**Background**
A horticultural research institute grows cucumbers in greenhouses with level concrete aisles. Staff walk the rows daily to look at plants and read the air. The institute wants a self-driving inspection robot that does this round and sends pictures and readings to a control room over 5G. Visitors meet it, so it should look like a friendly figure with a head, a face and short arms. It doesn't pick or carry anything. The institute's workshop has hand tools only.

**Goals**
- Film ahead from two viewpoints and to both sides, from 0.75 to 1.1 m above the floor.
- Measure carbon dioxide, humidity, temperature, daylight, wind and solar radiation.
- Correct its distance from the plants without turning away from the row.
- Travel at 0.5 m/s or more, and stop within 0.3 m.
- Run for 4 hours on a charge, at 24 V nominal and 70 W on average.
- Change the air filter without tools. Reach battery, wheels and electronics without lifting the body off.

**Constraints**
- At most 1,250 mm high, and 550 mm wide and deep.
- At most 40 kg.
- Dips in the floor of up to 10 mm.
- Humid air up to 40 °C, drips from above and splashes from the floor.
- With the base held, it withstands 150 N backward at the forehead and 100 N outward at an arm.
- Standing free, it should not overturn under a push at head height of a fifth of its weight.
- A stop button within reach. After a stop, it restarts only by a deliberate act.
- 20 robots a year, at a parts cost of about 12,000 euros each. Tooling must pay for itself at that number.

# The design

**What the aisle asks**

1. **Load cases.** I budget 35 kg. The forehead is 1.01 m up, so 150 N there gives 150 × 0.85 = 127 N m at the top of the base. A fifth of the weight is 69 N. Four hours at 70 W take 280 Wh.

**Moving sideways without turning the face**

2. **Three omni wheels at 120°, one in front.** Two driven wheels with casters are cheaper, but must turn the robot to change its distance from the plants. Four omni wheels widen the stance, but need a fourth drive, and springs to keep all four on an uneven floor. Three always touch. The cost aim settles it.

   The price is stability. The wheels stand 158 mm from the middle. From their inner roller rows the rear tipping line lies 150.5 × cos 60° = 75 mm out, or 70 mm from a centre of mass estimated 5 mm behind the middle. So 343 N × 0.070 m / 1.01 m = 24 N at the forehead lifts the front wheel. Four wheels at the same radius would reach about 34 N, still short of 69.

3. **A tail skid between the rear wheels.** It hangs 17 mm above the floor and catches the robot at about 8°. With both rear wheels in a 10 mm dip it sinks 15 mm, so it still clears.

4. **Drives.** The bought wheels are 127 mm across. A 3,000 rpm motor through 30:1 gives 100 rpm, or 0.665 m/s at the rim. Along the row the two rear wheels work at 30° to the travel: 0.665 / 0.866 = 0.77 m/s.
   - Needed: 35 N for 1 m/s² and about 7 N for rolling, at an assumed 2 %.
   - Given: current is limited to 0.075 N m at the motor; × 30 × 0.8 = 1.8 N m per wheel, and 2 × 28 N × 0.87 = 49 N.
   - The motor can give 0.16 N m. Beyond the first 20 mm of a start I hold it back, so that a low obstacle stalls the wheels before the robot rears.
   - Braking at 2 m/s² stays below the 9.81 × 70/230 = 3 m/s² at which a wheel lifts, with the centre of mass estimated 230 mm up.

5. **The wheel's load stays off the gearbox.** Hung on the gearbox's 8 mm shaft, each wheel would put its share of the weight, 343 / 3 = 114 N, on the gearbox's own bearings. Instead a 15 mm stainless axle runs in two 6002 bearings, 27 mm apart in a milled aluminium block. With the weight shared evenly, the outer one sees 114 N × 63/27 = 270 N, a small part of its rating. The gearbox shaft only turns the axle, through a key.

**A base that opens from the side**

6. **An 18-sided drum between two stainless plates.** The floor plate is 8 mm thick and takes the threads; the top plate is 4 mm. A rolled skin would have to come off whole for each repair. Flat 1.5 mm aluminium panels, four screws each, open only the bay concerned, and seventeen of them are alike. The 25 V, 14 Ah pack holds 350 Wh and slides out behind. With the robot raised by 0.1 m, a wheel drops through its own slot in the floor plate.

7. **Water gets a way out.** Each panel presses on a rubber gasket. A hood bedded in sealant shuts each wheel's well off from the drum, and nine labyrinth drains empty the floor.

**An open waist for the scanner**

8. **An 87 mm gap above the drum.** The 70 mm scanner stands at its front edge. On the drum's face it would add to the depth and see only what lies ahead of it. Eight 12 mm stainless posts carry the deck, and none stands in front. If the two front posts alone hold the 127 N m against the rear pair, 195 mm behind, each M5 screw pulls 325 N, or 23 MPa. Four posts hide in a white column that also guides the cables. The column ends in foam and carries nothing.

**A soft figure on a stiff mast**

9. **The load goes up a mast, not through the skin.** Two 20 × 40 aluminium profiles carry the computer, the router and the neck. At their feet the push gives 113 N m. If the end screws alone take it, the farthest in each upright sees 1.7 kN, or 120 MPa. The head stands on a bent 5 mm aluminium frame: 34 N m on a section of 100 × 5 gives 80 MPa, against a yield of about 190.

10. **Skins.** Torso and hem are 3 mm ABS, vacuum formed, since I expect simple plugs to pay at 20 a year, and injection tools not to. The torso's halves have draft, and the feet run on along its sides so that the shells leave their tools. The head has a recess, posts and air passages that forming can't give, so it is printed in nylon powder, as are the hollow arms.

11. **Cooling.** Computer and router give 38 W. If filter and louvres halve the fan's 40 m³/h, the air warms by 38 / (1.2 × 1,005 × 20/3,600) = 6 K. It leaves by hooded louvres in the rear hatch.

**Eyes, ears and nose in damp air**

12. **Four cameras.** Two look ahead, 130 mm apart, and one to each side, at about 0.88 and 0.95 m. Each sits behind a smoked dome that is taped to its mount. An O-ring seals the mount on the lens, with dry air inside.

13. **Sample air keeps to itself.** It enters by four mouth holes, strikes a baffle and passes felt before the sensors. Foam gaskets shut this way off from the warm head. The felt's drawer pulls out under the chin. Wind and solar radiation are read on the crown, and daylight at the forehead.

**Leads and stopping**

14. **Cables.** Five leads rise through the column, three pass a split gland beside it, and five go through the 40 mm neck bore. Slit rubber grommets let their plugs through.

15. **Stop.** Two stop buttons are wired in series. The lower one sits in the gap, 0.2 m above the floor, too low for someone standing. The upper one sits at the back of the torso at 0.62 m; IEC 60204-1 asks for at least 0.6 m. Pressed there, the standing robot tips at 343 × 0.155 / 0.62 = 86 N, but while braking at (53 − 35 × 2 × 0.23) / 0.62 = 60 N, and no skid catches it in front until the outriggers below are added; on the chest, 343 × 0.070 / 0.62 = 39 N would do it. The skin curves away by 0.6 mm under the button's 26 mm collar, so a printed seat, bonded behind the skin, gives it a flat.

    Either button makes the drivers ramp down; then two force-guided relays in series cut the motors' supply. Only a separate reset button restores it. That button and the main switch lie below 0.2 m, short of the same 0.6 m; both must move up. Plugging in the charger also stops the drives.

**Making**
- Laser-cut: plates, panels, gaskets, sill and face panel; mast gussets, antenna bracket, battery strap, head frame and the two stays at the sides of the gap are also bent.
- Milled or turned: bearing blocks, axles, neck and posts.
- Sawn: mast, column and driver brackets.
- Vacuum formed: hem and torso halves.
- Printed in PA12: head, arms, hatch, ducts, guards, skid and the upper stop button's seat.
- Bought: wheels, motors, gearboxes, drivers, battery, scanner, cameras, computer, router and weather sensor.

**Assembly**
1. Build the three drives; bolt them to the floor plate and seal their hoods.
2. Add boards and battery tray; close the drum with the fitted top plate; add drivers, battery and panels.
3. Build the mast on the deck, and set it on the posts.
4. Add hem, sill, electronics and neck.
5. Bond the torso with its arms on the bench, fit the upper stop button, and lower the torso over the mast. The button's lead is plugged in through the hatch.
6. Fit the head's front, then its rear and the filter drawer.

**Check against the brief**
- Size: met, 1,110 high, 475 wide, 410 deep.
- Mass: met by estimate, 35 kg.
- Camera height: met, 0.88 and 0.95 m. Views: ahead and to both sides as laid out, but the eyes look 17° upward and the ears 22°; lens angles that cover the row must be worked out.
- Readings: to be tested; the air board's own sensors are not modelled. The wind sensor's gap starts only 12 mm above its seat on the head, so it needs a taller stem or a measured correction.
- Sideways correction: met, three driven omni wheels at 120° move it any way without turning.
- Speed: met, 0.77 m/s.
- Stopping: 0.77² / (2 × 2) = 0.15 m plus reaction; to be tested.
- Running time: met on paper, 350 / 70 = 5 h when new; at 80 % capacity just 4 h, when the pack must be replaced.
- Dips: to be tested. On paper 2 mm are left under the skid. The drives have 49 − 7 = 42 N to spare, which lifts the two rear wheels' 236 N up a slope of 18 %; a dip with steeper sides may hold the robot. So may a sharp edge, as the front wheel runs along the row on 14 mm rollers. The institute has yet to say how its dips are shaped; sharp ones need wheels with larger rollers.
- Filter: met, its drawer needs no tool.
- Service: met for battery, wheels, boards, drivers and reaching the computer. To come out, its 130 × 132 mm must turn edge-on through the hatch frame's 112 × 146 mm; if a trial fails, the opening must grow. The battery costs three panels and a strap, 14 screws in all. The router sits on the far side of its plate, seen from the hatch; getting it out that way is to be tested.
- Stop button within reach: met for someone standing beside or behind the robot, by the upper button at 0.62 m. From in front it lies 0.32 m behind the hem's front edge; reaching it round the arm is to be tested.
- Restart only by a deliberate act: to be tested; the circuit leaves it to the reset button alone.
- Heat, humid air, drips and splashes: to be tested. The closed drum, with drivers, motors and converters, still needs a heat sum for 40 °C.
- 150 N and 100 N: the sections above have margin under the 150 N. An arm's root and screws are still to be worked out for the 100 N; the bonded arms and the whole path are to be tested.
- Free-standing push: **missed**. 24 N rocks it onto the skid, and about 343 N × 0.158 m / 1.01 m = 54 N overturns it there. Towards the two front quarters there is no skid, and 343 × 0.078 / 1.01 = 26 N overturns it outright. Before release the base needs outriggers with skids at four corners, which keep every tipping line at least 69 × 1.01 / 343 = 0.20 m from the centre of mass while the robot leans on them. They must stay within the 550 mm and clear the dips, and the push must be tested. The model still lacks these outriggers.
- An obstacle above about 343 N × 0.070 m / 49 N = 0.49 m can lift the front wheel before the drives stall. The controller therefore stops the drives when its gyro finds the robot pitching; to be tested.
- Cost: not costed, nor is the payback of the forming plugs; both sums are due before release. Three drives without springs, identical flat panels and no injection tools serve it.

design.py (build123d, millimetres) builds the pieces and their assembly, and ends with product, the parts list, where each made piece names the folder of its shop programs. Its other words: bodies: what moves as one, the first standing still; joins: how the copies of a body hold; joints: a tree, each at 0 in the pose drawn; holds_by: the pair that keeps a setting, or hand, or load; flexible: thin and springy; couples: gears, screws, belts and cables; rolls: how it runs on the floor; cables: drawn only; order: each copy with the way it comes from, and how far; show: about six seconds of the product at work; along: threaded on before the wire is fixed; yearly: how many are made in a year; spec: the ratings, loads, sizes and flows of such a product; drives: what moves each axis; unit: two parts of one bought reducer or screw. Part 1 of 4:

FILE: design.py
"""Greenhouse inspection robot: a figure with four cameras and air sensors on a drum with three omni wheels."""
import functools
import math

from build123d import *


# ---------------------------------------------------------------- threads
PITCH = {2: 0.4, 3: 0.5, 4: 0.7, 5: 0.8, 6: 1, 8: 1.25, 16: 1.5}
CLEAR = {2: 2.4, 3: 3.4, 4: 4.5, 5: 5.5, 6: 6.6}
SUNK = 2.24  # ISO 10642 head, in diameters
CLINCH_HOLE = 5.4  # M4 clinch nut
PILOT = {2.2: 1.7, 2.9: 2.3}  # tapping screws in nylon
LEAD_IN = 0.5
EDGE_BREAK = 0.4  # on the cut edges of the three round plates
PAD_T, PAD_GAP = 3, 2  # pads and gaskets of closed-cell foam are squeezed by a third

# ---------------------------------------------------------------- drum
DRUM_R, FACETS = 200, 18
FLOOR_Z, FLOOR_T = 33, 8
TOP_Z, TOP_T = 163, 4
FLOOR_TOP, TOP_UNDER = FLOOR_Z + FLOOR_T, TOP_Z - TOP_T
RIM_FLAT, RIM_BORE, RIM_H, RIM_GAP = 194, 185, 12, 0.4
RIM_SCREW_R, RIM_SCREW_ANGLES, RIM_THREAD = 190, (20, 60, 100), 6.5
FACET = 360 / FACETS
PANEL_W, PANEL_H, PANEL_T, PANEL_SCREW_X = 68.2, 117.4, 1.5, 29.5
GASKET_W, GASKET_H, GASKET_T, SQUEEZED = 68.8, 118.4, 1, 0.8  # each panel's gasket is larger than its facet, and presses on its neighbours and on both plates
PANEL_Z = (FLOOR_TOP + TOP_UNDER) / 2
PANEL_SCREW_Y = TOP_UNDER - RIM_H / 2 - PANEL_Z
SOCKET_FACET, SOCKET_DROP, SOCKET_HOLE = 14, 10, 8.3
SPACER_D, SPACER_R, SPACER_ANGLE, POST_THREAD = 16, 158, 30, 14
SEAM_STRIP = (12, 93)
FLOOR_DRAIN_D, FLOOR_DRAIN_L, FLOOR_DRAIN_AT = 8, 7, ((45, 60), (178, 36), (178, 84))  # thread, its length, and radius and angle in each third
SKID, SKID_Y, SKID_CLEAR, SKID_RAMP, SKID_SCREW, SKID_SEAT = (70, 34), 179, 17, 12, (25, 2), 9

# ---------------------------------------------------------------- wheel drive: Z runs out along the axle from the drum's middle, Y is up
THIRDS = (0, 120, 240)
WHEEL_R, WHEEL_AT, ROW_AT, STAR_T, STAR_R, LUG_W, LUG_R = 63.5, 158, 7.5, 8, 48, 5.5, 61
ROLLERS, ROLLER_D, ROLLER_L, ROLLER_PIN = 15, 14, 14, 3
WHEEL_BACK, WHEEL_FACE = WHEEL_AT - ROW_AT - STAR_T / 2, WHEEL_AT + ROW_AT + STAR_T / 2
WHEEL_BORE, WHEEL_SCREW_R, WHEEL_SCREWS, WHEEL_COUNTERBORE = 22, 20, 6, 4
FLANGE_D, FLANGE_T, WHEEL_SPIGOT = 52, 6, 2  # the spigot is short, so that the wheel comes off it inside its slot
BLOCK_FROM, BLOCK_TO, BLOCK_W, BLOCK_TOP, BLOCK_FOOT_W, BLOCK_FOOT_T = 91, 139, 46, 32.5, 76, 10
BLOCK_BASE, BLOCK_MID = FLOOR_TOP - WHEEL_R, (BLOCK_FROM + BLOCK_TO) / 2
BLOCK_SCREW_X, BLOCK_SCREW_SPAN, DOWEL_D = 30.5, 30, 4
DOWEL_TIGHT, DOWEL_FREE, DOWEL_SLOT = DOWEL_D - 0.02, DOWEL_D + 0.03, 5
BEARING_BORE, BEARING_D, BEARING_W, BEARING_GAP, BEARING_STOP, END_PLAY = 15, 32, 9, 18, 134, 0.15  # 6002-2RS
BEARINGS_AT = (BEARING_STOP - 2 * BEARING_W - BEARING_GAP, BEARING_STOP - BEARING_W)
SEAL_BORE, SEAL_D, SEAL_W = 20, 28, 4  # radial lip seal
AXLE_FROM, AXLE_END, AXLE_SOCKET = 95, WHEEL_BACK + WHEEL_SPIGOT, 18  # the gearbox's shaft lies inside the inner bearing, where the axle cannot tilt away
JOURNAL_D, KEYWAY_TO, KEYWAY_L = BEARING_BORE + 0.01, 5.4, 12  # DIN 6885 for an 8 mm shaft
CLIP_GROOVE, CLIP_GROOVE_W, CLIP_T = 14.3, 1.1, 1  # DIN 471 for a 15 mm shaft
JOURNAL_RELIEF = 14.6  # as wide as the circlip's groove; it lets the 6002, with its 0.3 corner, lie against the shoulder
GEAR_D, GEAR_L, GEAR_PILOT, GEAR_PILOT_L, GEAR_FLANGE_T, GEAR_SCREW_R = 42, 40, 35, 3, 4, 25  # 42 mm planetary flange
GEAR_SHAFT, GEAR_KEY, RATIO, PINION_AT = 8, 3, 30, 4
MOTOR_D, MOTOR_L, ENCODER_D, ENCODER_L = 43, 27, 30, 10
MOTOR_PILOT, MOTOR_SHAFT, MOTOR_FLAT, MOTOR_SCREW, MOTOR_FLANGE_T, ENCODER_SCREW_X = 22, 4, 0.5, (26, 5), 4, 18
MOTOR_FROM = BLOCK_FROM - GEAR_L - MOTOR_L
DRIVER_L, DRIVER_H, DRIVER_SCREW, WASHER_T = 44, 18, 18, 2
DRIVER_PLUG, DRIVER_PITCH, DRIVER_FOOT_T = (7, 16), 9, 3
DRIVER_AT, DRIVER_X, DRIVER_UP, DRIVER_SIDES = 107, 7, 26, (1, -1, 1)  # each stands upright on its block, and faces the panels before a board
BRACKET, BRACKET_T, BRACKET_L, BRACKET_SCREW = (30, 50), 5, 48, (12, 10)  # angle 50 x 30 x 5
GUARD_R, GUARD_WALL, GUARD_FROM, GUARD_SCREW, GUARD_FOOT_T = 69.5, 2, 137.5, (55, 130), 4
GUARD_JOINT, GUARD_BEAD = 1, 1.2  # the joint that the sealant fills, and the bead that covers it
SLOT_W = 130  # the whole wheel passes

# ---------------------------------------------------------------- battery and boards
BATTERY, BATTERY_Y, BATTERY_SOCKET, THIN_T = (96, 116, 70), 118, (-25, 40, 72), 1.5
BATTERY_LIFT, TRAY_T, TRAY_PLAY, TRAY_H = RIM_H + 1, 3, 0.5, 48  # the pack lies above the lower rim, and slides straight out behind
TRAY_FRONT, TRAY_BACK, TRAY_BRIDGE, TRAY_STOP, TRAY_SCREW = -52, 42, 24, (44, 4), (28, 29, -3)
STRAP_W, STRAP_Z, STRAP_SCREW_X, RETAINER_T = 24, 40, 60, 0.5
PAD = (40, 16)
BOARD_T, STANDOFF_H, BOARD_EDGE = 1.6, 10, 4.5
POWER_BOARD, POWER_R, CONTROL_BOARD, CONTROL_R = (100, 96), 122, (120, 92), 127
POWER_PLUGS = {"battery": (-30, 39), "switch": (3, 42), "control": (24, 38), "router": (41, -6), "scanner": (41, -17), "fan": (41, -28),
               "computer": (2, -40), "charge": (-32, -40), "interlock": (-44, -27)}
CONTROL_PLUGS = {"power": (-40, 37), "front power": (20, 37.5), "right power": (32.5, 37.5), "left power": (45, 37.5),
                 "front signal": (15, 2), "right signal": (32, 2), "left signal": (49, 2), "stop": (-40, -40), "reset": (-23, -40),
                 "interlock": (-6, -41), "computer": (20, -41)}
AIR_BOARD, AIR_SCREW = (84, 48), (38, 7)
AIR_SLOTS = (((-20, -5), 36, 0), ((5, -15), 10, 90))  # middle, length and heading of the slots that keep the board's warmth from the humidity sensor
AIR_SLOT_W, AIR_PLUGS = 2, {"computer": (-27, 19), "crown": (-11, 19), "light": (13, 19), "fan": (26, 19)}

# ---------------------------------------------------------------- the gap above the drum
DECK_Z, DECK_T = 250, 5
DECK_TOP, GAP = DECK_Z + DECK_T, DECK_Z - TOP_Z
COLUMN_W, COLUMN_DEEP, COLUMN_WALL, COLUMN_CORNER = 100, 80, 4, 10
COLUMN_L, COLUMN_PLAY = GAP - PAD_GAP, 0.5  # a foam gasket takes up the rest, so that the supports alone carry the deck
SUPPORT_D, SIDE_SUPPORT, REAR_SUPPORT = 12, (168, 25), (60, 165)
STAY_X, STAY_W, STAY_T, STAY_SCREW_X = 199, 20, 2, 180
SCANNER_Y, SCANNER_W, SCANNER_FOOT, SCANNER_H, SCANNER_SCREWS = -167, 50, 28, 70, ((-20, 18), (20, -10))
STOP_AT, SWITCH_AT, GLAND_AT, LEAD_AT = (93, 77), (55, 75), (-74, 52), (-132, -22)
RESET_AT, SWITCH_DEEP, CONTACTS = (0, 165), 36, (40, 30, 45)  # depths behind the panel's face
GLAND_D, TIE_H = 25, 8
BUTTON_HOLE = 22.5  # 22 mm panel devices
CABLE_HOLE, GROMMET_D, GROMMET_T, GROMMET_GRIP, SLIT = 30, 41, 2, 0.4, 0.4

# ---------------------------------------------------------------- hem and torso
SEAM_Y, TRIM_GAP, WALL, GLUE, SEAM_GLUE = -22, 0.5, 3, 0.2, 0.15
HEM_H, HEM_GAP, HEM_DRAFT, HEM_EDGE, SILL_T = 24, 0.3, 3, 7, 3
SILL_Z = DECK_TOP + HEM_H
TORSO_Z, NECK_TOP = SILL_Z + SILL_T, 732
HEM_LOBES, HEM_NOTCHES, HEM_BLEND = (69, 65), (-152, 144), 36
HEM_OPENING, HEM_OPENING_Y, HEM_SCREW_X, HEM_SCREW_YS = (300, 204, 60), 6, 128, (-120, 115)
CURB_T, CURB_LOBES, CURB_NOTCHES, CURB_BLEND = 6, (57, 51.5), (-130, 116), 4
COOLER_Y, COOLER, COOLER_H, COOLER_SCREW, COOLER_FILTER_T = 74, 60, 25, 25, 4  # 60 mm fan, with 4.5 holes on a 50 square
# height, half width, depth before the seam, depth behind it
BELLY = [(250, 183, 122, 156), (282, 183, 126, 156), (310, 186, 133, 157), (340, 193, 141, 158), (370, 199, 147, 159), (405, 202, 149, 159),
         (440, 199, 148, 156), (480, 188, 143, 148), (520, 168, 133, 136), (560, 144, 120, 121), (610, 115, 100, 102), (650, 99, 84, 89),
         (690, 89, 70, 81), (715, 87, 65, 79), (765, 87, 64, 79)]
BELLY_LEAD = 0.05  # each half is a little less than half an ellipse, for draft
FOOT_X, FOOT_Z, FOOT_YS, FOOT_RS, FOOT_BLEND = 128, 277, (-140, 110), (63, 58), 14
FOOT_ROOT = 66  # the feet run on along the sides, so that the shells leave their tools
ARM_ROOT, ARM_OUT, ARM_AHEAD, ARM_WALL = (104, -33, 652), 40.5, 6, 2.5
# along the arm, half thickness, half depth, and how much the blend widens it; the root swells inside the body, so that the shoulder runs out into the neck
ARM = [(-68, 30, 30, 0), (-50, 20, 29, 0.8), (-32, 15, 28, 1.2), (-14, 15, 28, 1.2), (10, 17.5, 27.5, 1), (40, 20, 27, 0.4), (80, 25, 27, 0), (120, 28, 28, 0),
       (150, 29, 29, 0), (168, 27, 27, 0), (178, 22, 22, 0), (184, 15, 15, 0), (187, 8, 8, 0), (188, 2, 2, 0)]
ARM_BLEND = 14  # how far from the body the blend runs out
ARM_RIM = [(-67, 665), (-63, 684), (-56, 695), (-42, 700), (-28, 696), (-10, 683), (3, 665)]  # Y and Z of the line where the printed root ends, about 1.5 thick
ARM_HOLLOW, ARM_FLOOR_R = (45, 175), 20
ARM_SCREW_AT, ARM_SCREW_SPAN, SHOULDER_T, YOKE_H = (-36, 648), 24, 9, 48
POWDER_HOLE, POWDER_AT, PLUG_HOLE, PLUG_L, PLUG_SEAT = 7, (-16, 11), 9, 10, 15
RIB_T, LAP, LAP_T, LAP_FROM, COLLAR_T = 8, 12, 3.5, 330, 5
HATCH_W, HATCH_H, HATCH_Z, HATCH_CORNER, HATCH_SCREW = 140, 192, 460, 12, (50, 80)
HATCH_LIP, HATCH_SEAL = 1.5, (6, 2, 0.6)  # the seal's width, thickness and squeeze
LOUVRES, LOUVRE_PITCH, LOUVRE, LOUVRE_TOP, HOOD_T = 6, 19, (46, 8), 516, 1.5
UPPER_STOP_Z, STOP_BOSS, STOP_SEAT = 610, (32, 1), (50, 10)  # the boss's diameter and rise above the skin; the seat's diameter and thickness

# ---------------------------------------------------------------- mast
MAST_X, MAST_W, MAST_DEEP, MAST_TOP = 62, 20, 40, 715  # 20 x 40 T-slot profile
SHEET_T, SHEET_BEND = 3, 4
GUSSET_W, GUSSET_H, GUSSET_FOOT, GUSSET_SCREW, GUSSET_NUT_Z = 100, 80, 30, (21, 38), 62
PLATE, PLATE_T, PLATE_Z, PLATE_SCREW_Y = (150, 144), 5, 460, 62
COMPUTER, COMPUTER_SCREW, ROUTER, ROUTER_SCREW = (130, 106, 46), (40, 60), (90, 70, 26), (30, 41)
ANTENNA_Z, ANTENNA_X, ANTENNA_OUT = 575, 30, 24
NECK_PLATE_T, NECK_BORE, NECK_SPIGOT, NECK_D, NECK_FLANGE_D, NECK_FLANGE_T = 6, 40, 46, 60, 96, 6
NECK_SCREW_R, FRAME_SCREW_R, NECK_END = 40, 25, 785
NECK_Z = MAST_TOP + NECK_PLATE_T

# ---------------------------------------------------------------- head: X across, Y up the face, Z out of it
FACE_AT, FACE_TILT, FACE_EDGE = (0, -61, 881), 17, 10
# depth behind the face, half width, height above the middle, below it, and how full the upper and lower outline are (2 is an ellipse)
SKULL = [(0, 176, 156, 155, 2.9, 2.65), (25, 180, 158, 159, 2.75, 2.45), (50, 182, 158, 161, 2.6, 2.25), (80, 178, 155, 160, 2.5, 2.15),
         (110, 166, 144, 152, 2.4, 2.1), (140, 144, 125, 134, 2.3, 2.1), (165, 113, 98, 106, 2.2, 2.1), (184, 72, 63, 68, 2.1, 2.1), (192, 40, 35, 38, 2.1, 2.1)]
HEAD_SPLIT, LIP_L, LIP_T, LIP_PLAY, POST_BORE, POST_FLOOR = 95, 4, 2, 0.5, 9, 4
POST_HOLE = 5  # wide for M4: it takes up the scatter between two printed halves
HEAD_SEAL_IN, HEAD_SEAL_W, HEAD_GROOVE = 1.15, 2, 2.2  # under the skin, wide, and its groove's depth
RECESS_W, RECESS_H, RECESS_DEEP, RECESS_EDGE, FACE_T, TAPE_T, LEDGE = 272, 185, 15, 2, 3, 1, 22
RECESS_FALL = 5  # the lower wall falls outward by so many degrees, so that no water stands against the panel
EYE_X, EYE_D, EYE_RISE = 65, 50, 9
VENT_Y, VENT_D, MOUTH_PITCH = 124, 6, 32
BAR_AT, BAR, BAR_SCREW, BEZEL_SCREW_X = 44, (264, 52), (124, 16), 25
EYE_BOARD, EAR_BOARD, CAMERA_FEET = 38, 32, 3.5  # camera boards with M12 x 0.5 lenses
LENS_D, LENS_BORE, LENS_CORD, LENS_GLAND = 14, 15, 2, (17, 2.6)  # the O-ring round each lens is squeezed by a quarter
GLAND_LEAD, GLAND_ANGLE, GLAND_EDGE = 2, 18, 0.3  # the lead-in to its gland (ISO 3601-2): length, angle, and radius of its edges
EAR_AT, EAR_TILT, EAR_D, EAR_RISE, EAR_PAD, EAR_BRACKET_T = (169, 80, -42), 23, 26, 13, 10, 5
EAR_LUG, EAR_LUG_T = (23, 28), 3  # beside the camera and inward from the window
DOME_WALL, DOME_RIM, DOME_FLANGE_T, DOME_BLEND = 1.5, 3, 2, 8
COVER_AT, COVER_D, COVER_T, COVER_TURN = (175, -15, -56), 70, 2, 3
CROWN_Y, CROWN_Z, CROWN_D, CROWN_H, CROWN_PAD, CROWN_SCREW_R, CROWN_SEAT = 43, 1025, 70, 49, 56, 17, 8
CROWN_GASKET_T, CROWN_BORE, CROWN_INSIDE = 1, 14, 31
SUN_STEM, SUN_DISC, SUN_DOME = (40, 14), (60, 20), (18, 36)  # the radiation sensor's tiers: diameter, and height of the top
FRAME_LUGS, SHELL_LUGS = ((152, -25), (120, 92)), ((62, 126), (112, -98))
FRAME_T, FRAME_BEND, FRAME_FOOT_W, FRAME_TOE, FRAME_WINDOW = 5, 7, 100, 26, (70, 80)
TRAP_DEEP, TRAP_T, BAFFLE_AT, DRAIN_D = 17, 2, 6.5, 3  # the water trap behind the mouth
FILTER, FILTER_T, FILTER_SEAT, FILTER_WINDOW = (100, 30), 3, 2.4, (92, 24)
DRAWER_W, DRAWER_TOP, DRAWER_T, DRAWER_FLOOR, DRAWER_PLAY = 112, 17.5, 4, 2, 0.3
CATCH_R, CATCH_OUT, CATCH_SLIT, NAIL_NOTCH, NAIL_AT = 4, 0.8, (30, 1.5), (12, 2), -29
DUCT, DUCT_X, DUCT_WALL, CHANNEL, DUCT_SCREW_X, DUCT_POST_X = (148, 32, 13), 15, 4, 11.5, 79, 32
DUCT_RIBS = ((6, 5), (-10, 9))  # place and height: the upper one clears the neck
AIR_BOARD_AT, BOARD_NOTCH = (-20, 14), (AIR_BOARD[0] + 2 * PAD_GAP, BOARD_T + PAD_GAP)
BOARD_GASKET_W, BOARD_GASKET_T = BOARD_NOTCH[0] + 1, 2.8
FAN_X, FAN, FAN_H, FAN_SCREW, FAN_BOSS, OUTLET = 57, 25, 10, 10, 7, (22, 6)
DUCT_BACK = TRAP_DEEP + PAD_GAP + DUCT[2]


# ================================================================ patterns and places
def around(r, angles):
    """Points at radius r; angle 0 is the robot's front."""
    return [(r * math.sin(math.radians(a)), -r * math.cos(math.radians(a))) for a in angles]


def corners(x, y, middle=0):
    return [(i * x, middle + j * y) for j in (-1, 1) for i in (-1, 1)]


def both(*points):
    return [(i * x, y) for x, y in points for i in (-1, 1)]


def plan(places):
    return [(p.position.X, p.position.Y) for p in places]


def frame(origin, z_dir, x_dir):
    return Location(Plane(origin, x_dir, z_dir))


FLIP, UPRIGHT, QUARTERS, DIAGONALS = Rot(180, 0, 0), Rot(90, 0, 0), (0, 90, 180, 270), (45, 135, 225, 315)
DRIVES = [Rot(0, 0, a) * Pos(0, 0, WHEEL_R) * UPRIGHT for a in THIRDS]
ROLLER_PLACES = [Rot(0, 0, (k + (row > 0) / 2) * 360 / ROLLERS) * Pos(0, ROLLER_D / 2 - WHEEL_R, row) * Rot(0, 90, 0) for row in (-ROW_AT, ROW_AT) for k in range(ROLLERS)]
PANELS = [Rot(0, 0, k * FACET) * Pos(0, -RIM_FLAT - SQUEEZED * GASKET_T, PANEL_Z) * UPRIGHT for k in range(FACETS)]
SOCKET = PANELS[SOCKET_FACET] * Pos(0, -SOCKET_DROP, 0)
PAST_WHEEL = [min((k * FACET - a for a in (*THIRDS, 360)), key=abs) for k in range(FACETS)]
STRIP_FACETS = [k for k, angle in enumerate(PAST_WHEEL) if abs(angle) in (FACET, 2 * FACET)]
SEAM_STRIPS = [PANELS[k] * Rot(0, 0, 180 * (PAST_WHEEL[k] < 0)) for k in STRIP_FACETS]
BRACKETS = [d * frame((side * DRIVER_X, BLOCK_TOP, DRIVER_AT), (0, 1, 0), (-side, 0, 0)) for d, side in zip(DRIVES, DRIVER_SIDES)]
DRIVERS = [d * frame((side * DRIVER_X, BLOCK_TOP + DRIVER_UP, DRIVER_AT), (side, 0, 0), (0, -side, 0)) for d, side in zip(DRIVES, DRIVER_SIDES)]
POWER, CONTROL = (Rot(0, 0, a) * Pos(0, -r, FLOOR_TOP + STANDOFF_H) for a, r in ((-60, POWER_R), (60, CONTROL_R)))
TRAY = Pos(0, BATTERY_Y, FLOOR_TOP)
ON_STRAP = frame((0, TRAY_BACK, STRAP_Z), (0, 1, 0), (1, 0, 0))
MAST_FRONT, MAST_BACK = frame((0, SEAM_Y - MAST_DEEP / 2, 0), (0, -1, 0), (1, 0, 0)), frame((0, SEAM_Y + MAST_DEEP / 2, 0), (0, 1, 0), (-1, 0, 0))
GUSSETS = [Pos(0, SEAM_Y, DECK_TOP) * Rot(0, 0, a) * Pos(0, -MAST_X - MAST_W / 2, 0) * UPRIGHT for a in (-90, 90)]
ON_PLATE, ON_ANTENNA_BRACKET = MAST_BACK * Pos(0, PLATE_Z, 0), MAST_FRONT * Pos(0, ANTENNA_Z, 0)
ON_COMPUTER, ON_ROUTER = ON_PLATE * Pos(0, 0, PLATE_T), ON_PLATE * Rot(0, 180, 0)
ANTENNA_SHELF = 26
ANTENNAS = [ON_ANTENNA_BRACKET * Pos(x, ANTENNA_SHELF, ANTENNA_OUT) * Rot(-90, 0, 0) for x in (-ANTENNA_X, ANTENNA_X)]
HEAD = Pos(FACE_AT) * Rot(90 - FACE_TILT, 0, 0)
EARS = [Pos(i * EAR_AT[0], *EAR_AT[1:]) * Rot(0, i * 90, 0) * Rot(-EAR_TILT, 0, 0) for i in (-1, 1)]
COVERS = [Pos(i * COVER_AT[0], *COVER_AT[1:]) * Rot(0, i * (90 + COVER_TURN), 0) for i in (-1, 1)]
CROWN, ON_DUCT = Pos(0, CROWN_Y, CROWN_Z), Pos(DUCT_X, -VENT_Y, -DUCT_BACK)
DRAWER = Pos(0, -VENT_Y, TRAP_T + FILTER_SEAT + DRAWER_FLOOR - TRAP_DEEP)
IN_DUCT = Pos(AIR_BOARD_AT)
AIR = HEAD * ON_DUCT * IN_DUCT

RIM_SCREWS = around(RIM_SCREW_R, [a + b for a in THIRDS for b in RIM_SCREW_ANGLES])
SPACERS = around(SPACER_R, [a + b for a in THIRDS for b in (-SPACER_ANGLE, SPACER_ANGLE)])
BLOCK_SCREWS, DOWELS = corners(BLOCK_SCREW_X, BLOCK_SCREW_SPAN / 2, BLOCK_MID), both((BLOCK_SCREW_X, BLOCK_MID))
DRIVER_SCREWS, BRACKET_SCREWS, GUARD_SCREWS = corners(DRIVER_SCREW, DRIVER_SCREW), corners(*BRACKET_SCREW, DRIVER_AT), both(GUARD_SCREW)
BRACKET_HOLES = [(DRIVER_X + BRACKET_SCREW[0], y) for y in (-BRACKET_SCREW[1], BRACKET_SCREW[1])]
BRACKET_TAPS = [Pos(0, y, DRIVER_UP + z) * Rot(0, -90, 0) for y, z in DRIVER_SCREWS]
FLOOR_DRAINS = [point for r, angle in FLOOR_DRAIN_AT for point in around(r, [a + angle for a in THIRDS])]
SKID_SCREWS = both((SKID_SCREW[0], SKID_Y + SKID_SCREW[1]))
GEAR_SCREWS, HUB_SCREWS = around(GEAR_SCREW_R, DIAGONALS), around(WHEEL_SCREW_R, range(30, 390, 360 // WHEEL_SCREWS))
TRAY_SCREWS, STRAP_SCREWS, STAY_SCREWS = corners(*TRAY_SCREW), both((STRAP_SCREW_X, 0)), both((STAY_SCREW_X, 0))
SUPPORTS = corners(COLUMN_W / 2 - COLUMN_CORNER - COLUMN_PLAY, COLUMN_DEEP / 2 - COLUMN_CORNER - COLUMN_PLAY) + both(SIDE_SUPPORT, REAR_SUPPORT)
SCANNER_HOLES = [(x, SCANNER_Y + y) for x, y in SCANNER_SCREWS]
MAST_SCREWS = corners(MAST_X, MAST_DEEP / 4, SEAM_Y)
GUSSET_SCREWS = corners(MAST_X + MAST_W / 2 + GUSSET_SCREW[0], GUSSET_SCREW[1], SEAM_Y)
HEM_SCREWS = both(*[(HEM_SCREW_X, y) for y in HEM_SCREW_YS])
COOLER_SCREWS = corners(COOLER_SCREW, COOLER_SCREW)
NECK_SCREWS, COLLAR_SCREWS, FRAME_SCREWS = around(NECK_SCREW_R, DIAGONALS), around(NECK_SCREW_R, QUARTERS), around(FRAME_SCREW_R, DIAGONALS)
CROWN_SCREWS, FAN_SCREWS = around(CROWN_SCREW_R, THIRDS), [(FAN_X + v, v) for v in (-FAN_SCREW, FAN_SCREW)]
AIR_SCREWS = both(AIR_SCREW)
EAR_POSTS = [Pos((ear * Pos(0, y, -EAR_LUG[1])).position) * Pos(0, 0, EAR_LUG_T / 2) for ear in EARS for y in (-EAR_LUG[0], EAR_LUG[0])]
# the cables in the gland, the column and the neck: diameter, and place about the middle
GLAND_CABLES = dict(zip(("supply", "router", "network"), zip((3.5, 4, 5), around(4.5, (285, 45, 165)))))
COLUMN_CABLES = dict(zip(("control", "supply", "fan", "scanner"), zip((4, 5, 3, 5), around(6.5, QUARTERS))))
COLUMN_CABLES["stop"] = (4, *around(10.5, (135,)))
NECK_CABLES = dict(zip(("air", "left eye", "left ear", "right ear", "right eye"), zip((3.5, 4, 4, 4, 4), around(9, range(0, 360, 72)))))


def board_holes(size):
    return corners(size[0] / 2 - BOARD_EDGE, size[1] / 2 - BOARD_EDGE)


def camera_holes(board):
    return corners(board / 2 - 2, board / 2 - 2)


def on_drives(points, height=BLOCK_BASE):
    """Upright places in all three drives, from points (across, out)."""
    return [d * Pos(x, height, s) * Rot(-90, 0, 0) for d in DRIVES for x, s in points]


STANDOFFS = [b * Pos(p) for b, size in ((POWER, POWER_BOARD), (CONTROL, CONTROL_BOARD)) for p in board_holes(size)]
EYE_SCREWS = [(x + u, v) for x in (-EYE_X, EYE_X) for u, v in camera_holes(EYE_BOARD)]
BEZEL_SCREWS = [(x + u, 0) for x in (-EYE_X, EYE_X) for u in (-BEZEL_SCREW_X, BEZEL_SCREW_X)]
T_SLOTS = [*(g * Pos(x, GUSSET_NUT_Z, 0) for g in GUSSETS for x in (-MAST_DEEP / 4, MAST_DEEP / 4)),
           *(ON_ANTENNA_BRACKET * Pos(x, 0, 0) for x in (-MAST_X, MAST_X)),
           *(ON_PLATE * Pos(p) for p in corners(MAST_X, PLATE_SCREW_Y))]


# ================================================================ features
CUT, KEEP = Mode.SUBTRACT, Mode.INTERSECT


def rod(d, z0, z1, mode=Mode.ADD):
    with Locations((0, 0, (z0 + z1) / 2)):
        Cylinder(d / 2, abs(z1 - z0), mode=mode)


def slab(w, h, z0, z1, mode=Mode.ADD):
    with Locations((0, 0, (z0 + z1) / 2)):
        Box(w, h, abs(z1 - z0), mode=mode)


def holes(places, d, z0, z1):
    with Locations(*places):
        rod(d, z0, z1, CUT)


def tapped(places, d, depth):
    """Blind threads that go down from each place, drilled three pitches deeper."""
    holes(places, d, 0, -depth)
    holes(places, d - PITCH[d], 0, -depth - 3 * PITCH[d])


def countersunk(points, d, top):
    with Locations(*[(x, y, top) for x, y in points]):
        CounterSinkHole(CLEAR[d] / 2, SUNK * d / 2, top + 1, 90)


def ring(bore, d, z0, z1, edge=LEAD_IN):
    """The half section of a sleeve with broken edges."""
    a, b = bore / 2, d / 2
    return [(a, z0 + edge), (a + edge, z0), (b - edge, z0), (b, z0 + edge), (b, z1 - edge), (b - edge, z1), (a + edge, z1), (a, z1 - edge)]


def half_section(points):
    with BuildSketch(Plane.XZ) as section:
        with BuildLine():
            Polyline(*points, close=True)
        make_face()
    return section.sketch


def folded(line, t, bend, plane=Plane.XY):
    """The section of a sheet whose middle follows the line."""
    with BuildSketch(plane) as section:
        with BuildLine():
            FilletPolyline(*line, radius=bend + t / 2)
        trace(line_width=t)
    return section.sketch


def rounded(w, h, r, plane=Plane.XY):
    with BuildSketch(plane) as outline:
        RectangleRounded(w, h, r)
    return outline.sketch


def hexagon(flats, z=0):
    with BuildSketch(Plane.XY.offset(z)) as outline:
        RegularPolygon(flats / 2, 6, major_radius=False)
    return outline.sketch


# ================================================================ drum
def round_plate(t):
    """Its rim lies open to the hand, and is chamfered on both sides."""
    with BuildPart() as plate:
        rod(2 * DRUM_R, 0, t)
        chamfer(plate.edges().filter_by(GeomType.CIRCLE), EDGE_BREAK)
    return plate.part


FLOOR_TAPS = {FLOOR_DRAIN_D: FLOOR_DRAINS, 6: plan(on_drives(BLOCK_SCREWS)),
              4: plan(on_drives(GUARD_SCREWS) + [TRAY * Pos(p) for p in TRAY_SCREWS]) + SKID_SCREWS, 3: plan(STANDOFFS)}
FLOOR_DOWELS = plan(on_drives(DOWELS))
# the holes that lie open underneath
FLOOR_MOUTHS = {d: [p for p in points if p not in SKID_SCREWS] for d, points in (*FLOOR_TAPS.items(), (DOWEL_TIGHT, FLOOR_DOWELS)) if d != FLOOR_DRAIN_D}


def make_floor_plate():
    with BuildPart() as plate:
        add(round_plate(FLOOR_T))
        with BuildSketch() as slots:
            with PolarLocations(GUARD_FROM + GUARD_WALL + 30, len(THIRDS), -90):
                Rectangle(60, SLOT_W)
            Circle(RIM_BORE - 0.5, mode=KEEP)
            fillet(slots.vertices(), 4)
        extrude(amount=FLOOR_T, mode=CUT)
        chamfer([e for slot in plate.faces().sort_by(Axis.Z)[0].inner_wires() for e in slot.edges()], EDGE_BREAK)  # a hand meets the slots from below
        for d, points in (*FLOOR_TAPS.items(), (DOWEL_TIGHT, FLOOR_DOWELS), (CLEAR[5], SPACERS), (CLEAR[4], RIM_SCREWS)):
            holes(points, d, 0, FLOOR_T)
        for d, points in FLOOR_MOUTHS.items():
            with Locations(*points), Locations(FLIP):
                CounterSinkHole(d / 2, d / 2 + EDGE_BREAK, FLOOR_T, 90)
    return plate.part


def make_tail_skid():
    """It runs clear of the floor between the rear wheels, also while they cross a dip, and lands if the robot rears by 8 degrees; any further, and those wheels lose the floor."""
    drop = FLOOR_Z - SKID_CLEAR
    with BuildPart() as skid:
        with Locations((0, SKID_Y)):
            slab(*SKID, 0, -drop)
        chamfer(skid.edges().group_by(Axis.Z)[0].sort_by(Axis.Y)[0], SKID_RAMP)
        fillet(skid.edges().filter_by(lambda e: e.center().Z < -1), 2)
        holes(SKID_SCREWS, CLEAR[4], 0, -SKID_SEAT)
        holes(SKID_SCREWS, POST_BORE, -SKID_SEAT, -drop)
        holes([(0, RIM_SCREW_R)], POST_BORE, 0, -3)  # room for the head of the rim's screw
    return skid.part


def make_top_plate():
    with BuildPart() as plate:
        add(round_plate(TOP_T))
        for d, points in ((CABLE_HOLE, [(0, 0)]), (BUTTON_HOLE, [STOP_AT, SWITCH_AT, RESET_AT]), (GLAND_D + 0.3, [GLAND_AT]),
                          (CLEAR[5], SUPPORTS), (CLEAR[4], STAY_SCREWS), (CLEAR[3], SCANNER_HOLES)):
            holes(points, d, 0, TOP_T)
        countersunk(SPACERS, 5, TOP_T)
        countersunk(RIM_SCREWS, 4, TOP_T)
    return plate.part


RIM_FACETS = FACETS // len(THIRDS)
RIM_HOLES = [Rot(0, 0, k * FACET) * Pos(x, -RIM_FLAT, RIM_H / 2) * UPRIGHT for k in range(RIM_FACETS) for x in (-PANEL_SCREW_X, PANEL_SCREW_X)]


def make_rim_segment():
    with BuildPart() as rim:
        with BuildSketch():
            Polygon((0, 0), *around(RIM_FLAT / math.cos(math.pi / FACETS), [(k - 0.5) * FACET for k in range(RIM_FACETS + 1)]), align=None)
            Circle(RIM_BORE, mode=CUT)
            for k in (0, RIM_FACETS):
                Rectangle(RIM_GAP, 2 * DRUM_R + 10, rotation=(k - 0.5) * FACET, align=(Align.CENTER, Align.MAX), mode=CUT)
        extrude(amount=RIM_H)
        holes(around(RIM_SCREW_R, RIM_SCREW_ANGLES), 4, 0, RIM_H)
        tapped(RIM_HOLES, 3, RIM_THREAD)
    return rim.part


def make_drum_panel():
    with BuildPart() as panel:
        extrude(rounded(PANEL_W, PANEL_H, 1), PANEL_T)
        holes(corners(PANEL_SCREW_X, PANEL_SCREW_Y), CLEAR[3], 0, PANEL_T)
    return panel.part


def make_socket_panel():
    with BuildPart() as panel:
        add(make_drum_panel())
        holes([(0, -SOCKET_DROP)], SOCKET_HOLE, 0, PANEL_T)
    return panel.part


def make_panel_gasket():
    with BuildPart() as gasket:
        slab(GASKET_W, GASKET_H, 0, GASKET_T)
        holes(corners(PANEL_SCREW_X, PANEL_SCREW_Y), CLEAR[3], 0, GASKET_T)
    return gasket.part


def make_socket_gasket():
    with BuildPart() as gasket:
        add(make_panel_gasket())
        holes([(0, -SOCKET_DROP)], 2 * SOCKET_HOLE, 0, GASKET_T)
    return gasket.part


def make_seam_strip():
    """Half of it is stuck behind one panel's gasket; the next panel bends the other half in, and is sealed by it as by a lip."""
    half, corner, z = SEAM_STRIP[0] / 2, (RIM_FLAT - GASKET_T) * math.tan(math.pi / FACETS), -1.5 * GASKET_T
    lean = math.radians(FACET) - (1 - SQUEEZED) * GASKET_T / half
    with BuildPart() as strip:
        line = [(corner - half, z), (corner, z), (corner + half * math.cos(lean), z - half * math.sin(lean))]
        extrude(folded(line, GASKET_T, GASKET_T, Plane.XZ), SEAM_STRIP[1] / 2, both=True)
    return strip.part


def post(d, length):
    with BuildPart() as body:
        rod(d, 0, length)
        chamfer(body.edges().filter_by(GeomType.CIRCLE), LEAD_IN)
        tapped([Pos(0, 0, length), FLIP], 5, POST_THREAD)
    return body.part


def make_spacer():
    return post(SPACER_D, TOP_UNDER - FLOOR_TOP)


def make_support():
    return post(SUPPORT_D, GAP)


def box_section(length):
    with BuildPart() as box:
        with BuildSketch():
            RectangleRounded(COLUMN_W, COLUMN_DEEP, COLUMN_CORNER)
            offset(amount=-COLUMN_WALL, mode=CUT)
        extrude(amount=length)
    return box.part


def make_column():
    return box_section(COLUMN_L)


def make_column_gasket():
    return box_section(PAD_T)


STAY_LINE = [(-9, STAY_T / 2), (STAY_X - STAY_SCREW_X - STAY_T / 2, STAY_T / 2), (STAY_X - STAY_SCREW_X - STAY_T / 2, GAP - STAY_T / 2), (-9, GAP - STAY_T / 2)]


def make_stay():
    with BuildPart() as stay:
        extrude(folded(STAY_LINE, STAY_T, STAY_T, Plane.XZ), STAY_W / 2, both=True)
        rod(CLINCH_HOLE, 0, GAP, CUT)
    return stay.part


DECK_TAPS = {5: GUSSET_SCREWS + HEM_SCREWS}


def make_deck():
    with BuildPart() as deck:
        add(round_plate(DECK_T))
        for d, points in (*DECK_TAPS.items(), (CABLE_HOLE, [(0, 0)]), (16, [LEAD_AT]), (CLEAR[5], MAST_SCREWS)):
            holes(points, d, 0, DECK_T)
        with Locations((0, COOLER_Y)):
            rod(COOLER - 4, 0, DECK_T, CUT)
            holes(COOLER_SCREWS, CLEAR[4], 0, DECK_T)
        countersunk(SUPPORTS, 5, DECK_T)
        countersunk(STAY_SCREWS, 4, DECK_T)
    return deck.part


# ================================================================ wheel drive
COLLAR_ROOM = 1.5  # for the retaining sleeve's collar, between the gearbox's pilot and the bearing seat
BLOCK_BORES = [(GEAR_PILOT, BLOCK_FROM + GEAR_PILOT_L + COLLAR_ROOM), (BEARING_D, BEARING_STOP), (SEAL_D, BLOCK_TO)]
BLOCK_THREAD = 8


def make_bearing_block():
    with BuildPart() as block:
        with BuildSketch(Plane.XY.offset(BLOCK_FROM)), Locations((0, BLOCK_BASE)):
            Rectangle(BLOCK_W, BLOCK_TOP - BLOCK_BASE, align=(Align.CENTER, Align.MIN))
            Rectangle(BLOCK_FOOT_W, BLOCK_FOOT_T, align=(Align.CENTER, Align.MIN))
        extrude(amount=BLOCK_TO - BLOCK_FROM)
        for d, end in BLOCK_BORES:
            rod(d, BLOCK_FROM, end, CUT)
        mouths = [(GEAR_PILOT, BLOCK_FROM), (BEARING_D, BLOCK_BORES[0][1]), (SEAL_D, BLOCK_TO)]
        chamfer([e for e in block.edges().filter_by(GeomType.CIRCLE) if (round(2 * e.radius), round(e.arc_center.Z, 1)) in mouths], LEAD_IN)
        tapped([Pos(x, y, BLOCK_FROM) * FLIP for x, y in GEAR_SCREWS], 3, BLOCK_THREAD)
        tapped([Pos(x, BLOCK_TOP, s) * Rot(-90, 0, 0) for x, s in BRACKET_SCREWS], 3, BLOCK_THREAD - 1)  # the driver's bracket stands either way round
        for d, points in ((CLEAR[6], BLOCK_SCREWS), (DOWEL_FREE, DOWELS[:1])):
            holes([Pos(x, BLOCK_BASE, s) * Rot(-90, 0, 0) for x, s in points], d, 0, BLOCK_FOOT_T)
        with BuildSketch(Plane((BLOCK_SCREW_X, BLOCK_BASE, BLOCK_MID), (1, 0, 0), (0, 1, 0))):  # the second dowel only sets the heading
            SlotOverall(DOWEL_SLOT, DOWEL_FREE)
        extrude(amount=BLOCK_FOOT_T, mode=CUT)
    return block.part


FLANGE_FROM, SPIGOT_R = WHEEL_BACK - FLANGE_T, WHEEL_BORE / 2 - 0.02
AXLE_SHAFT = [(JOURNAL_D / 2 - LEAD_IN, AXLE_FROM), (JOURNAL_D / 2, AXLE_FROM + LEAD_IN), (JOURNAL_D / 2, BEARING_STOP), (SEAL_BORE / 2 - LEAD_IN, BEARING_STOP),
              (SEAL_BORE / 2, BEARING_STOP + 1), (SEAL_BORE / 2, FLANGE_FROM), (FLANGE_D / 2 - LEAD_IN, FLANGE_FROM), (FLANGE_D / 2, FLANGE_FROM + LEAD_IN)]
AXLE_NOSE = [(FLANGE_D / 2, WHEEL_BACK - LEAD_IN), (FLANGE_D / 2 - LEAD_IN, WHEEL_BACK), (SPIGOT_R, WHEEL_BACK), (SPIGOT_R, AXLE_END - LEAD_IN), (SPIGOT_R - LEAD_IN, AXLE_END)]


def make_axle():
    with BuildPart() as axle:
        revolve(half_section([(0, AXLE_FROM), *AXLE_SHAFT, *AXLE_NOSE, (0, AXLE_END)]), Axis.Z)
        for root, flank in ((CLIP_GROOVE, BEARINGS_AT[0]), (JOURNAL_RELIEF, BEARING_STOP)):
            revolve(half_section([(r, flank - z) for r, z in ((root / 2, 0), (SEAL_BORE, 0), (SEAL_BORE, CLIP_GROOVE_W), (root / 2, CLIP_GROOVE_W))]), Axis.Z, mode=CUT)
        rod(GEAR_SHAFT, AXLE_FROM, AXLE_FROM + AXLE_SOCKET, CUT)
        with Locations((KEYWAY_TO / 2, 0)):
            slab(KEYWAY_TO, GEAR_KEY, AXLE_FROM, AXLE_FROM + KEYWAY_L, CUT)
        holes(HUB_SCREWS, 4, FLANGE_FROM, WHEEL_BACK)
    return axle.part


# bore, outside, length
SLEEVES = {"bearing spacer": (BEARING_BORE + 0.1, SEAL_BORE, BEARING_GAP), "retaining sleeve": (27, BEARING_D - 0.1, BEARINGS_AT[0] - BLOCK_FROM - GEAR_PILOT_L - END_PLAY),
           "hem spacer": (CLEAR[5], SUPPORT_D, HEM_H - WALL)}
SLEEVE_EDGE, SLEEVE_COLLAR = 0.3, (GEAR_PILOT - 0.2, COLLAR_ROOM - END_PLAY)


def sleeve(bore, d, length):
    with BuildPart() as body:
        revolve(half_section(ring(bore, d, 0, length, SLEEVE_EDGE)), Axis.Z)
    return body.part


def make_bearing_spacer():
    return sleeve(*SLEEVES["bearing spacer"])


def make_retaining_sleeve():
    bore, (collar_d, collar_t) = SLEEVES["retaining sleeve"][0], SLEEVE_COLLAR
    with BuildPart() as body:
        add(sleeve(*SLEEVES["retaining sleeve"]))
        add(sleeve(bore, collar_d, collar_t))
    return body.part


def make_hem_spacer():
    return sleeve(*SLEEVES["hem spacer"])


def make_clamp_washer():
    with BuildPart() as washer:
        rod(20, 0, WASHER_T)
        rod(CLEAR[5], 0, WASHER_T, CUT)
    return washer.part


def make_driver_bracket():
    with BuildPart() as bracket:
        with BuildSketch(Plane.XZ):
            Rectangle(BRACKET[0], BRACKET_T, align=Align.MIN)
            Rectangle(BRACKET_T, BRACKET[1], align=Align.MIN)
        extrude(amount=BRACKET_L / 2, both=True)
        holes(BRACKET_HOLES, CLEAR[3], 0, BRACKET_T)
        holes(BRACKET_TAPS, 3, 0, -BRACKET_T)
    return bracket.part


UNDER_DRIVE = Pos(0, BLOCK_BASE, 0) * Rot(-90, 0, 0)


def wheel_hood(outset, flats):
    """The wall round a wheel's well, thicker by outset on the drum's side, and cut off at the drum's facets."""
    with BuildPart() as hood:
        for inset, mode in ((-outset, Mode.ADD), (GUARD_WALL, CUT)):
            with BuildSketch(Plane.XY.offset(GUARD_FROM + inset)):
                Circle(GUARD_R - inset)
                Rectangle(2 * (GUARD_R - inset), GUARD_R, align=(Align.CENTER, Align.MAX))
            extrude(amount=DRUM_R - GUARD_FROM, mode=mode)
        with BuildSketch(Plane(UNDER_DRIVE)):
            RegularPolygon(flats, FACETS, major_radius=False)
        extrude(amount=2 * GUARD_R, mode=KEEP)
    return hood.part


def guard_seat(gap):
    """Floor plate, lower rim and bearing block, each larger by gap."""
    with BuildPart() as seat:
        with Locations(UNDER_DRIVE):
            rod(2 * DRUM_R, -FLOOR_T, RIM_H + gap)
            rod(2 * (RIM_BORE - gap), gap, RIM_H + gap, CUT)
            with Locations((0, -BLOCK_TO)):
                slab(BLOCK_W + 2 * gap, BLOCK_W, 0, BLOCK_TOP - BLOCK_BASE + gap)
                slab(BLOCK_FOOT_W + 2 * gap, BLOCK_W, 0, BLOCK_FOOT_T + gap)
    return seat.part


def make_splash_guard():
    """A hood that straddles the bearing block, is bedded in sealant on it, the floor plate and the lower rim, and ends in the panels' gaskets."""
    foot = GUARD_FROM - GUARD_SCREW[1]
    with BuildPart() as guard:
        add(wheel_hood(0, RIM_FLAT + (1 - SQUEEZED) * GASKET_T))
        add(guard_seat(GUARD_JOINT), mode=CUT)
        with Locations(UNDER_DRIVE), Locations(*[(x, -s) for x, s in GUARD_SCREWS]):
            slab(20, 2 * foot, 0, GUARD_FOOT_T)
            with Locations((0, GUARD_WALL / 2 - foot)):
                slab(20, GUARD_WALL, 0, 2 * GUARD_FOOT_T)
            rod(CLEAR[4], 0, GUARD_FOOT_T, CUT)
    return guard.part


def make_guard_sealant():
    """One unbroken bead from panel to panel: it shuts the wheel's well off from the drum."""
    with BuildPart() as bead:
        add(wheel_hood(GUARD_BEAD, RIM_FLAT))
        add(guard_seat(GUARD_JOINT + GUARD_BEAD), mode=KEEP)
        add(guard_seat(0), mode=CUT)
        add(make_splash_guard(), mode=CUT)
    return bead.part


def make_omni_wheel():
    with BuildPart() as wheel:
        for row in (-ROW_AT, ROW_AT):
            with BuildSketch(Plane.XY.offset(row)):
                Circle(STAR_R)
                with PolarLocations(LUG_R - 10, ROLLERS, -90 + (row < 0) * 180 / ROLLERS):
                    SlotOverall(20, LUG_W)
            extrude(amount=STAR_T / 2, both=True)
        rod(56, -ROW_AT, ROW_AT)
        with Locations(*ROLLER_PLACES):
            rod(ROLLER_PIN, -11, 11)
        rod(WHEEL_BORE, -20, 20, CUT)
        holes(HUB_SCREWS, CLEAR[4], -20, 20)
        holes(HUB_SCREWS, 8, WHEEL_FACE - WHEEL_AT - WHEEL_COUNTERBORE, 20)
    return wheel.part

def make_omni_roller():
    end, sag = ROLLER_L / 2, WHEEL_R - math.sqrt(WHEEL_R ** 2 - ROLLER_L ** 2 / 4)
    with BuildPart() as roller:
        with BuildSketch(Plane.XZ):
            with BuildLine():
                tread = ThreePointArc((ROLLER_D / 2 - sag, -end), (ROLLER_D / 2, 0), (ROLLER_D / 2 - sag, end))
                Polyline(tread @ 1, (ROLLER_PIN / 2 + 0.04, end), (ROLLER_PIN / 2 + 0.04, -end), tread @ 0)
            make_face()
        revolve(axis=Axis.Z)
    return roller.part


def motor_flange(z):
    return rounded(2 * MOTOR_SCREW[0] + 8, 2 * MOTOR_SCREW[1] + 8, 3, Plane.XY.offset(z))


def make_gearbox():
    with BuildPart() as case:
        rod(GEAR_D, 0, -GEAR_L)
        extrude(rounded(GEAR_D + 2, GEAR_D + 2, 3), -GEAR_FLANGE_T)
        extrude(motor_flange(-GEAR_L), MOTOR_FLANGE_T + 2)
        rod(GEAR_PILOT - 0.03, 0, GEAR_PILOT_L)
        rod(34, -10, 3 - GEAR_L, CUT)
        rod(MOTOR_PILOT, -10, -GEAR_L, CUT)
        rod(GEAR_SHAFT + 0.06, GEAR_PILOT_L, -GEAR_L, CUT)
        holes(GEAR_SCREWS, CLEAR[3], 0, -GEAR_FLANGE_T)
        holes(corners(*MOTOR_SCREW), 3, -GEAR_L, MOTOR_FLANGE_T + 2 - GEAR_L)
    return case.part


def make_planet_carrier():
    with BuildPart() as carrier:
        rod(33, -10.1, 3.1 - GEAR_L)
        rod(8.1, -23, -GEAR_L, CUT)
        rod(GEAR_SHAFT - 0.02, -11, AXLE_FROM - BLOCK_FROM + 13)
        with Locations((3.7, 0)):
            slab(GEAR_KEY, GEAR_KEY - 0.02, AXLE_FROM - BLOCK_FROM + 1, AXLE_FROM - BLOCK_FROM + 11)
    return carrier.part


def make_sun_pinion():
    with BuildPart() as pinion:
        with BuildSketch(Plane.XY.offset(PINION_AT - GEAR_L)):
            Circle(4)
            Circle(MOTOR_SHAFT / 2 + 0.02, mode=CUT)
            with Locations((0, MOTOR_SHAFT / 2 + 0.02)):
                Rectangle(MOTOR_SHAFT, 2 * MOTOR_FLAT)
        extrude(amount=12)
        chamfer(pinion.faces().sort_by(Axis.Z)[-1].outer_wire().edges(), LEAD_IN)
    return pinion.part


def make_motor_stator():
    with BuildPart() as stator:
        rod(MOTOR_D, 0, MOTOR_L)
        extrude(motor_flange(MOTOR_L), -MOTOR_FLANGE_T)
        rod(MOTOR_PILOT - 0.03, MOTOR_L, MOTOR_L + 2)
        with Locations((0, MOTOR_D / 2)):
            slab(16, 6, 9, 17)  # sockets for phases and Hall sensors
        rod(27, 4, MOTOR_L - 4, CUT)
        rod(MOTOR_SHAFT + 0.06, 0, MOTOR_L + 2, CUT)
        holes(corners(*MOTOR_SCREW), CLEAR[3], MOTOR_L - MOTOR_FLANGE_T, MOTOR_L)
        holes(both((ENCODER_SCREW_X, 0)), 2, 0, 6)
    return stator.part


def make_motor_rotor():
    with BuildPart() as rotor:
        rod(MOTOR_SHAFT, -7, MOTOR_L + 14)
        chamfer(rotor.edges().sort_by(Axis.Z)[-1], 0.3)
        with Locations((0, MOTOR_SHAFT - MOTOR_FLAT)):  # the flat drives the sun pinion, and its end is the pinion's stop
            slab(MOTOR_SHAFT, MOTOR_SHAFT, MOTOR_L + PINION_AT, MOTOR_L + 14, CUT)
        rod(26, 4.1, MOTOR_L - 4.1)
    return rotor.part


def make_encoder():
    with BuildPart() as encoder:
        rod(ENCODER_D, 0, -ENCODER_L)
        extrude(rounded(2 * ENCODER_SCREW_X + 6, 7, 3), -2)
        with Locations((0, ENCODER_D / 2)):
            slab(12, 8, -2, -8)
        rod(MOTOR_SHAFT + 0.5, 0, -8, CUT)
        holes(both((ENCODER_SCREW_X, 0)), CLEAR[2], 0, -2)
    return encoder.part


def make_motor_driver():
    with BuildPart() as driver:
        extrude(rounded(BLOCK_W, DRIVER_L, 2), DRIVER_H)
        with Locations(*corners(DRIVER_SCREW + 1, DRIVER_SCREW + 1)):
            slab(10, 10, DRIVER_FOOT_T, DRIVER_H, CUT)
        holes(DRIVER_SCREWS, CLEAR[3], 0, DRIVER_FOOT_T)
        with Locations(*both(DRIVER_PLUG)):  # sockets for supply and signals
            slab(10, 7, DRIVER_H, DRIVER_H + 2)
        with Locations((0, DRIVER_L / 2)), GridLocations(DRIVER_PITCH, 0, 3, 1):  # sockets for phases, Hall sensors and encoder
            slab(8, 4, 8, 16)
    return driver.part


# ================================================================ battery, boards, switches and scanner
STRAP_X, STRAP_H = BATTERY[0] / 2 + 2 * TRAY_PLAY + THIN_T, BATTERY[1] / 2 + PAD_GAP - TRAY_BACK
STRAP_LINE = [(s * x, z) for s in (-1, 1) for x, z in ((STRAP_SCREW_X + 7, THIN_T / 2), (STRAP_X, THIN_T / 2), (STRAP_X, STRAP_H + THIN_T / 2))[::-s]]
TRAY_ROOF, STRAP_INSERT = BATTERY_LIFT + BATTERY[2] + TRAY_PLAY, 2 * RETAINER_T


def make_battery_tray():
    """It stays on the floor plate: the pack slides on its two runners, under its bridge and against its stop."""
    inside, length, stop_y = BATTERY[0] + 2 * TRAY_PLAY, TRAY_BACK - TRAY_FRONT, -BATTERY[1] / 2 - PAD_GAP - TRAY_STOP[1] / 2
    with BuildPart() as tray:
        with Locations((0, (TRAY_FRONT + TRAY_BACK) / 2)):
            slab(inside + 2 * TRAY_T, length, 0, TRAY_H)
        slab(inside + 2 * TRAY_T, TRAY_BRIDGE, TRAY_H, TRAY_ROOF + TRAY_T)
        slab(inside, BATTERY[1], BATTERY_LIFT, TRAY_ROOF, CUT)
        slab(inside - 16, BATTERY[1], TRAY_T, BATTERY_LIFT, CUT)
        mouths = tray.edges().filter_by(lambda e: abs(e.center().X) < inside / 2 + 1 and e.center().Z > BATTERY_LIFT - 1)
        chamfer(mouths.filter_by(Axis.Z).group_by(Axis.Y)[-1] + mouths.filter_by(Axis.X).filter_by_position(Axis.Z, TRAY_ROOF - 1, TRAY_ROOF + 1), 1)
        with Locations((0, stop_y)):
            slab(*TRAY_STOP, 0, TRAY_H)
        with Locations((0, (stop_y + TRAY_FRONT) / 2 + 4)):
            slab(TRAY_STOP[0], TRAY_FRONT - stop_y + 8, 0, BATTERY_LIFT - 1)
        with Locations(*[ON_STRAP * Pos(p) for p in STRAP_SCREWS]):
            slab(2 * STRAP_SCREW_X - inside - 2 * TRAY_T + 1, 14, 0, -16)
            rod(9, 0, -STRAP_INSERT, CUT)
            rod(5, 0, -12, CUT)
        holes(TRAY_SCREWS, CLEAR[4], 0, TRAY_T)
    return tray.part


def make_battery_strap():
    with BuildPart() as strap:
        extrude(folded(STRAP_LINE, THIN_T, THIN_T, Plane.XZ), STRAP_W / 2, both=True)
        holes(STRAP_SCREWS, CLEAR[4], 0, THIN_T)
    return strap.part


def make_battery_pad():
    with BuildPart() as pad:
        extrude(rounded(*PAD, 2), PAD_T)
    return pad.part


def make_battery():
    with BuildPart() as pack:
        slab(*BATTERY[:2], 0, BATTERY[2])
        fillet(pack.edges(), 3)
        with Locations(BATTERY_SOCKET):
            slab(16, 8, -3, 0)  # XT60 socket
        with BuildSketch(Plane.XY.offset(BATTERY[2] - 14)), Locations((0, BATTERY[1] / 2)):  # pull loop
            RectangleRounded(40, 28, 6)
            RectangleRounded(32, 22, 3, mode=CUT)
        extrude(amount=2)
    return pack.part


def bare_board(size, points, hole):
    with BuildPart() as board:
        extrude(rounded(*size, 2), BOARD_T)
        holes(points, hole, 0, BOARD_T)
    return board.part


def make_power_board():
    return bare_board(POWER_BOARD, board_holes(POWER_BOARD), 3.2)


def make_control_board():
    return bare_board(CONTROL_BOARD, board_holes(CONTROL_BOARD), 3.2)


def make_air_board():
    with BuildPart() as board:
        add(bare_board(AIR_BOARD, AIR_SCREWS, 2.7))
        with BuildSketch():
            for middle, length, heading in AIR_SLOTS:
                with Locations(middle):
                    SlotOverall(length, AIR_SLOT_W, heading)
        extrude(amount=BOARD_T, mode=CUT)
    return board.part


def make_standoff():
    with BuildPart() as standoff:
        extrude(hexagon(5.5), -STANDOFF_H)
        rod(3, -STANDOFF_H, -STANDOFF_H - 5)
        rod(3, 0, -7, CUT)
    return standoff.part


BARREL_D, BARREL_THREAD = 21, 16


def make_switch_body(deep=SWITCH_DEEP):
    """A 22 mm panel device; the signal contacts of switch and reset button lie in its barrel."""
    with BuildPart() as body:
        rod(26, 0, 14)
        chamfer(body.edges().sort_by(Axis.Z)[-1], 1.5)
        rod(22, 0, -BARREL_THREAD)
        rod(BARREL_D, 0, -deep)
        rod(12.1, 14, -4.1, CUT)
    return body.part


def make_stop_button():
    return make_switch_body(BARREL_THREAD + 8)


def make_stop_contacts():
    with BuildPart() as block:
        extrude(rounded(*CONTACTS[:2], 2, Plane.XY.offset(-BARREL_THREAD)), BARREL_THREAD - CONTACTS[2])
        rod(BARREL_D, 0, -BARREL_THREAD - 8, CUT)
    return block.part


def make_reset_cap():
    with BuildPart() as cap:
        rod(18, 17, 20)
        rod(12, -1, 17)
    return cap.part


def make_stop_cap():
    with BuildPart() as cap:
        rod(30, 19, 32)
        fillet(cap.edges().sort_by(Axis.Z)[-1], 6)
        rod(12, -0.1, 19)
    return cap.part


def make_switch_knob():
    with BuildPart() as knob:
        rod(22, 14.1, 20)
        extrude(rounded(20, 8, 3, Plane.XY.offset(20)), 11)
        rod(12, -4, 15)
    return knob.part


def make_scanner_foot():
    with BuildPart() as foot:
        extrude(rounded(SCANNER_W, SCANNER_W, 2), SCANNER_FOOT)
        with Locations(*[Pos(-SCANNER_W / 2, y, 14) * Rot(0, -90, 0) for y in (-14, 12)]):
            rod(9, 0, 5)  # sockets for network and supply
        holes(SCANNER_SCREWS, 3, 0, 8)
    return foot.part


def make_scanner_hood():
    top = SCANNER_H - SCANNER_FOOT
    with BuildPart() as hood:
        revolve(half_section([(0, 0), (21, 0), (21, 6), (19.5, 7), (16, top - 2), (14, top), (0, top)]), Axis.Z)
    return hood.part
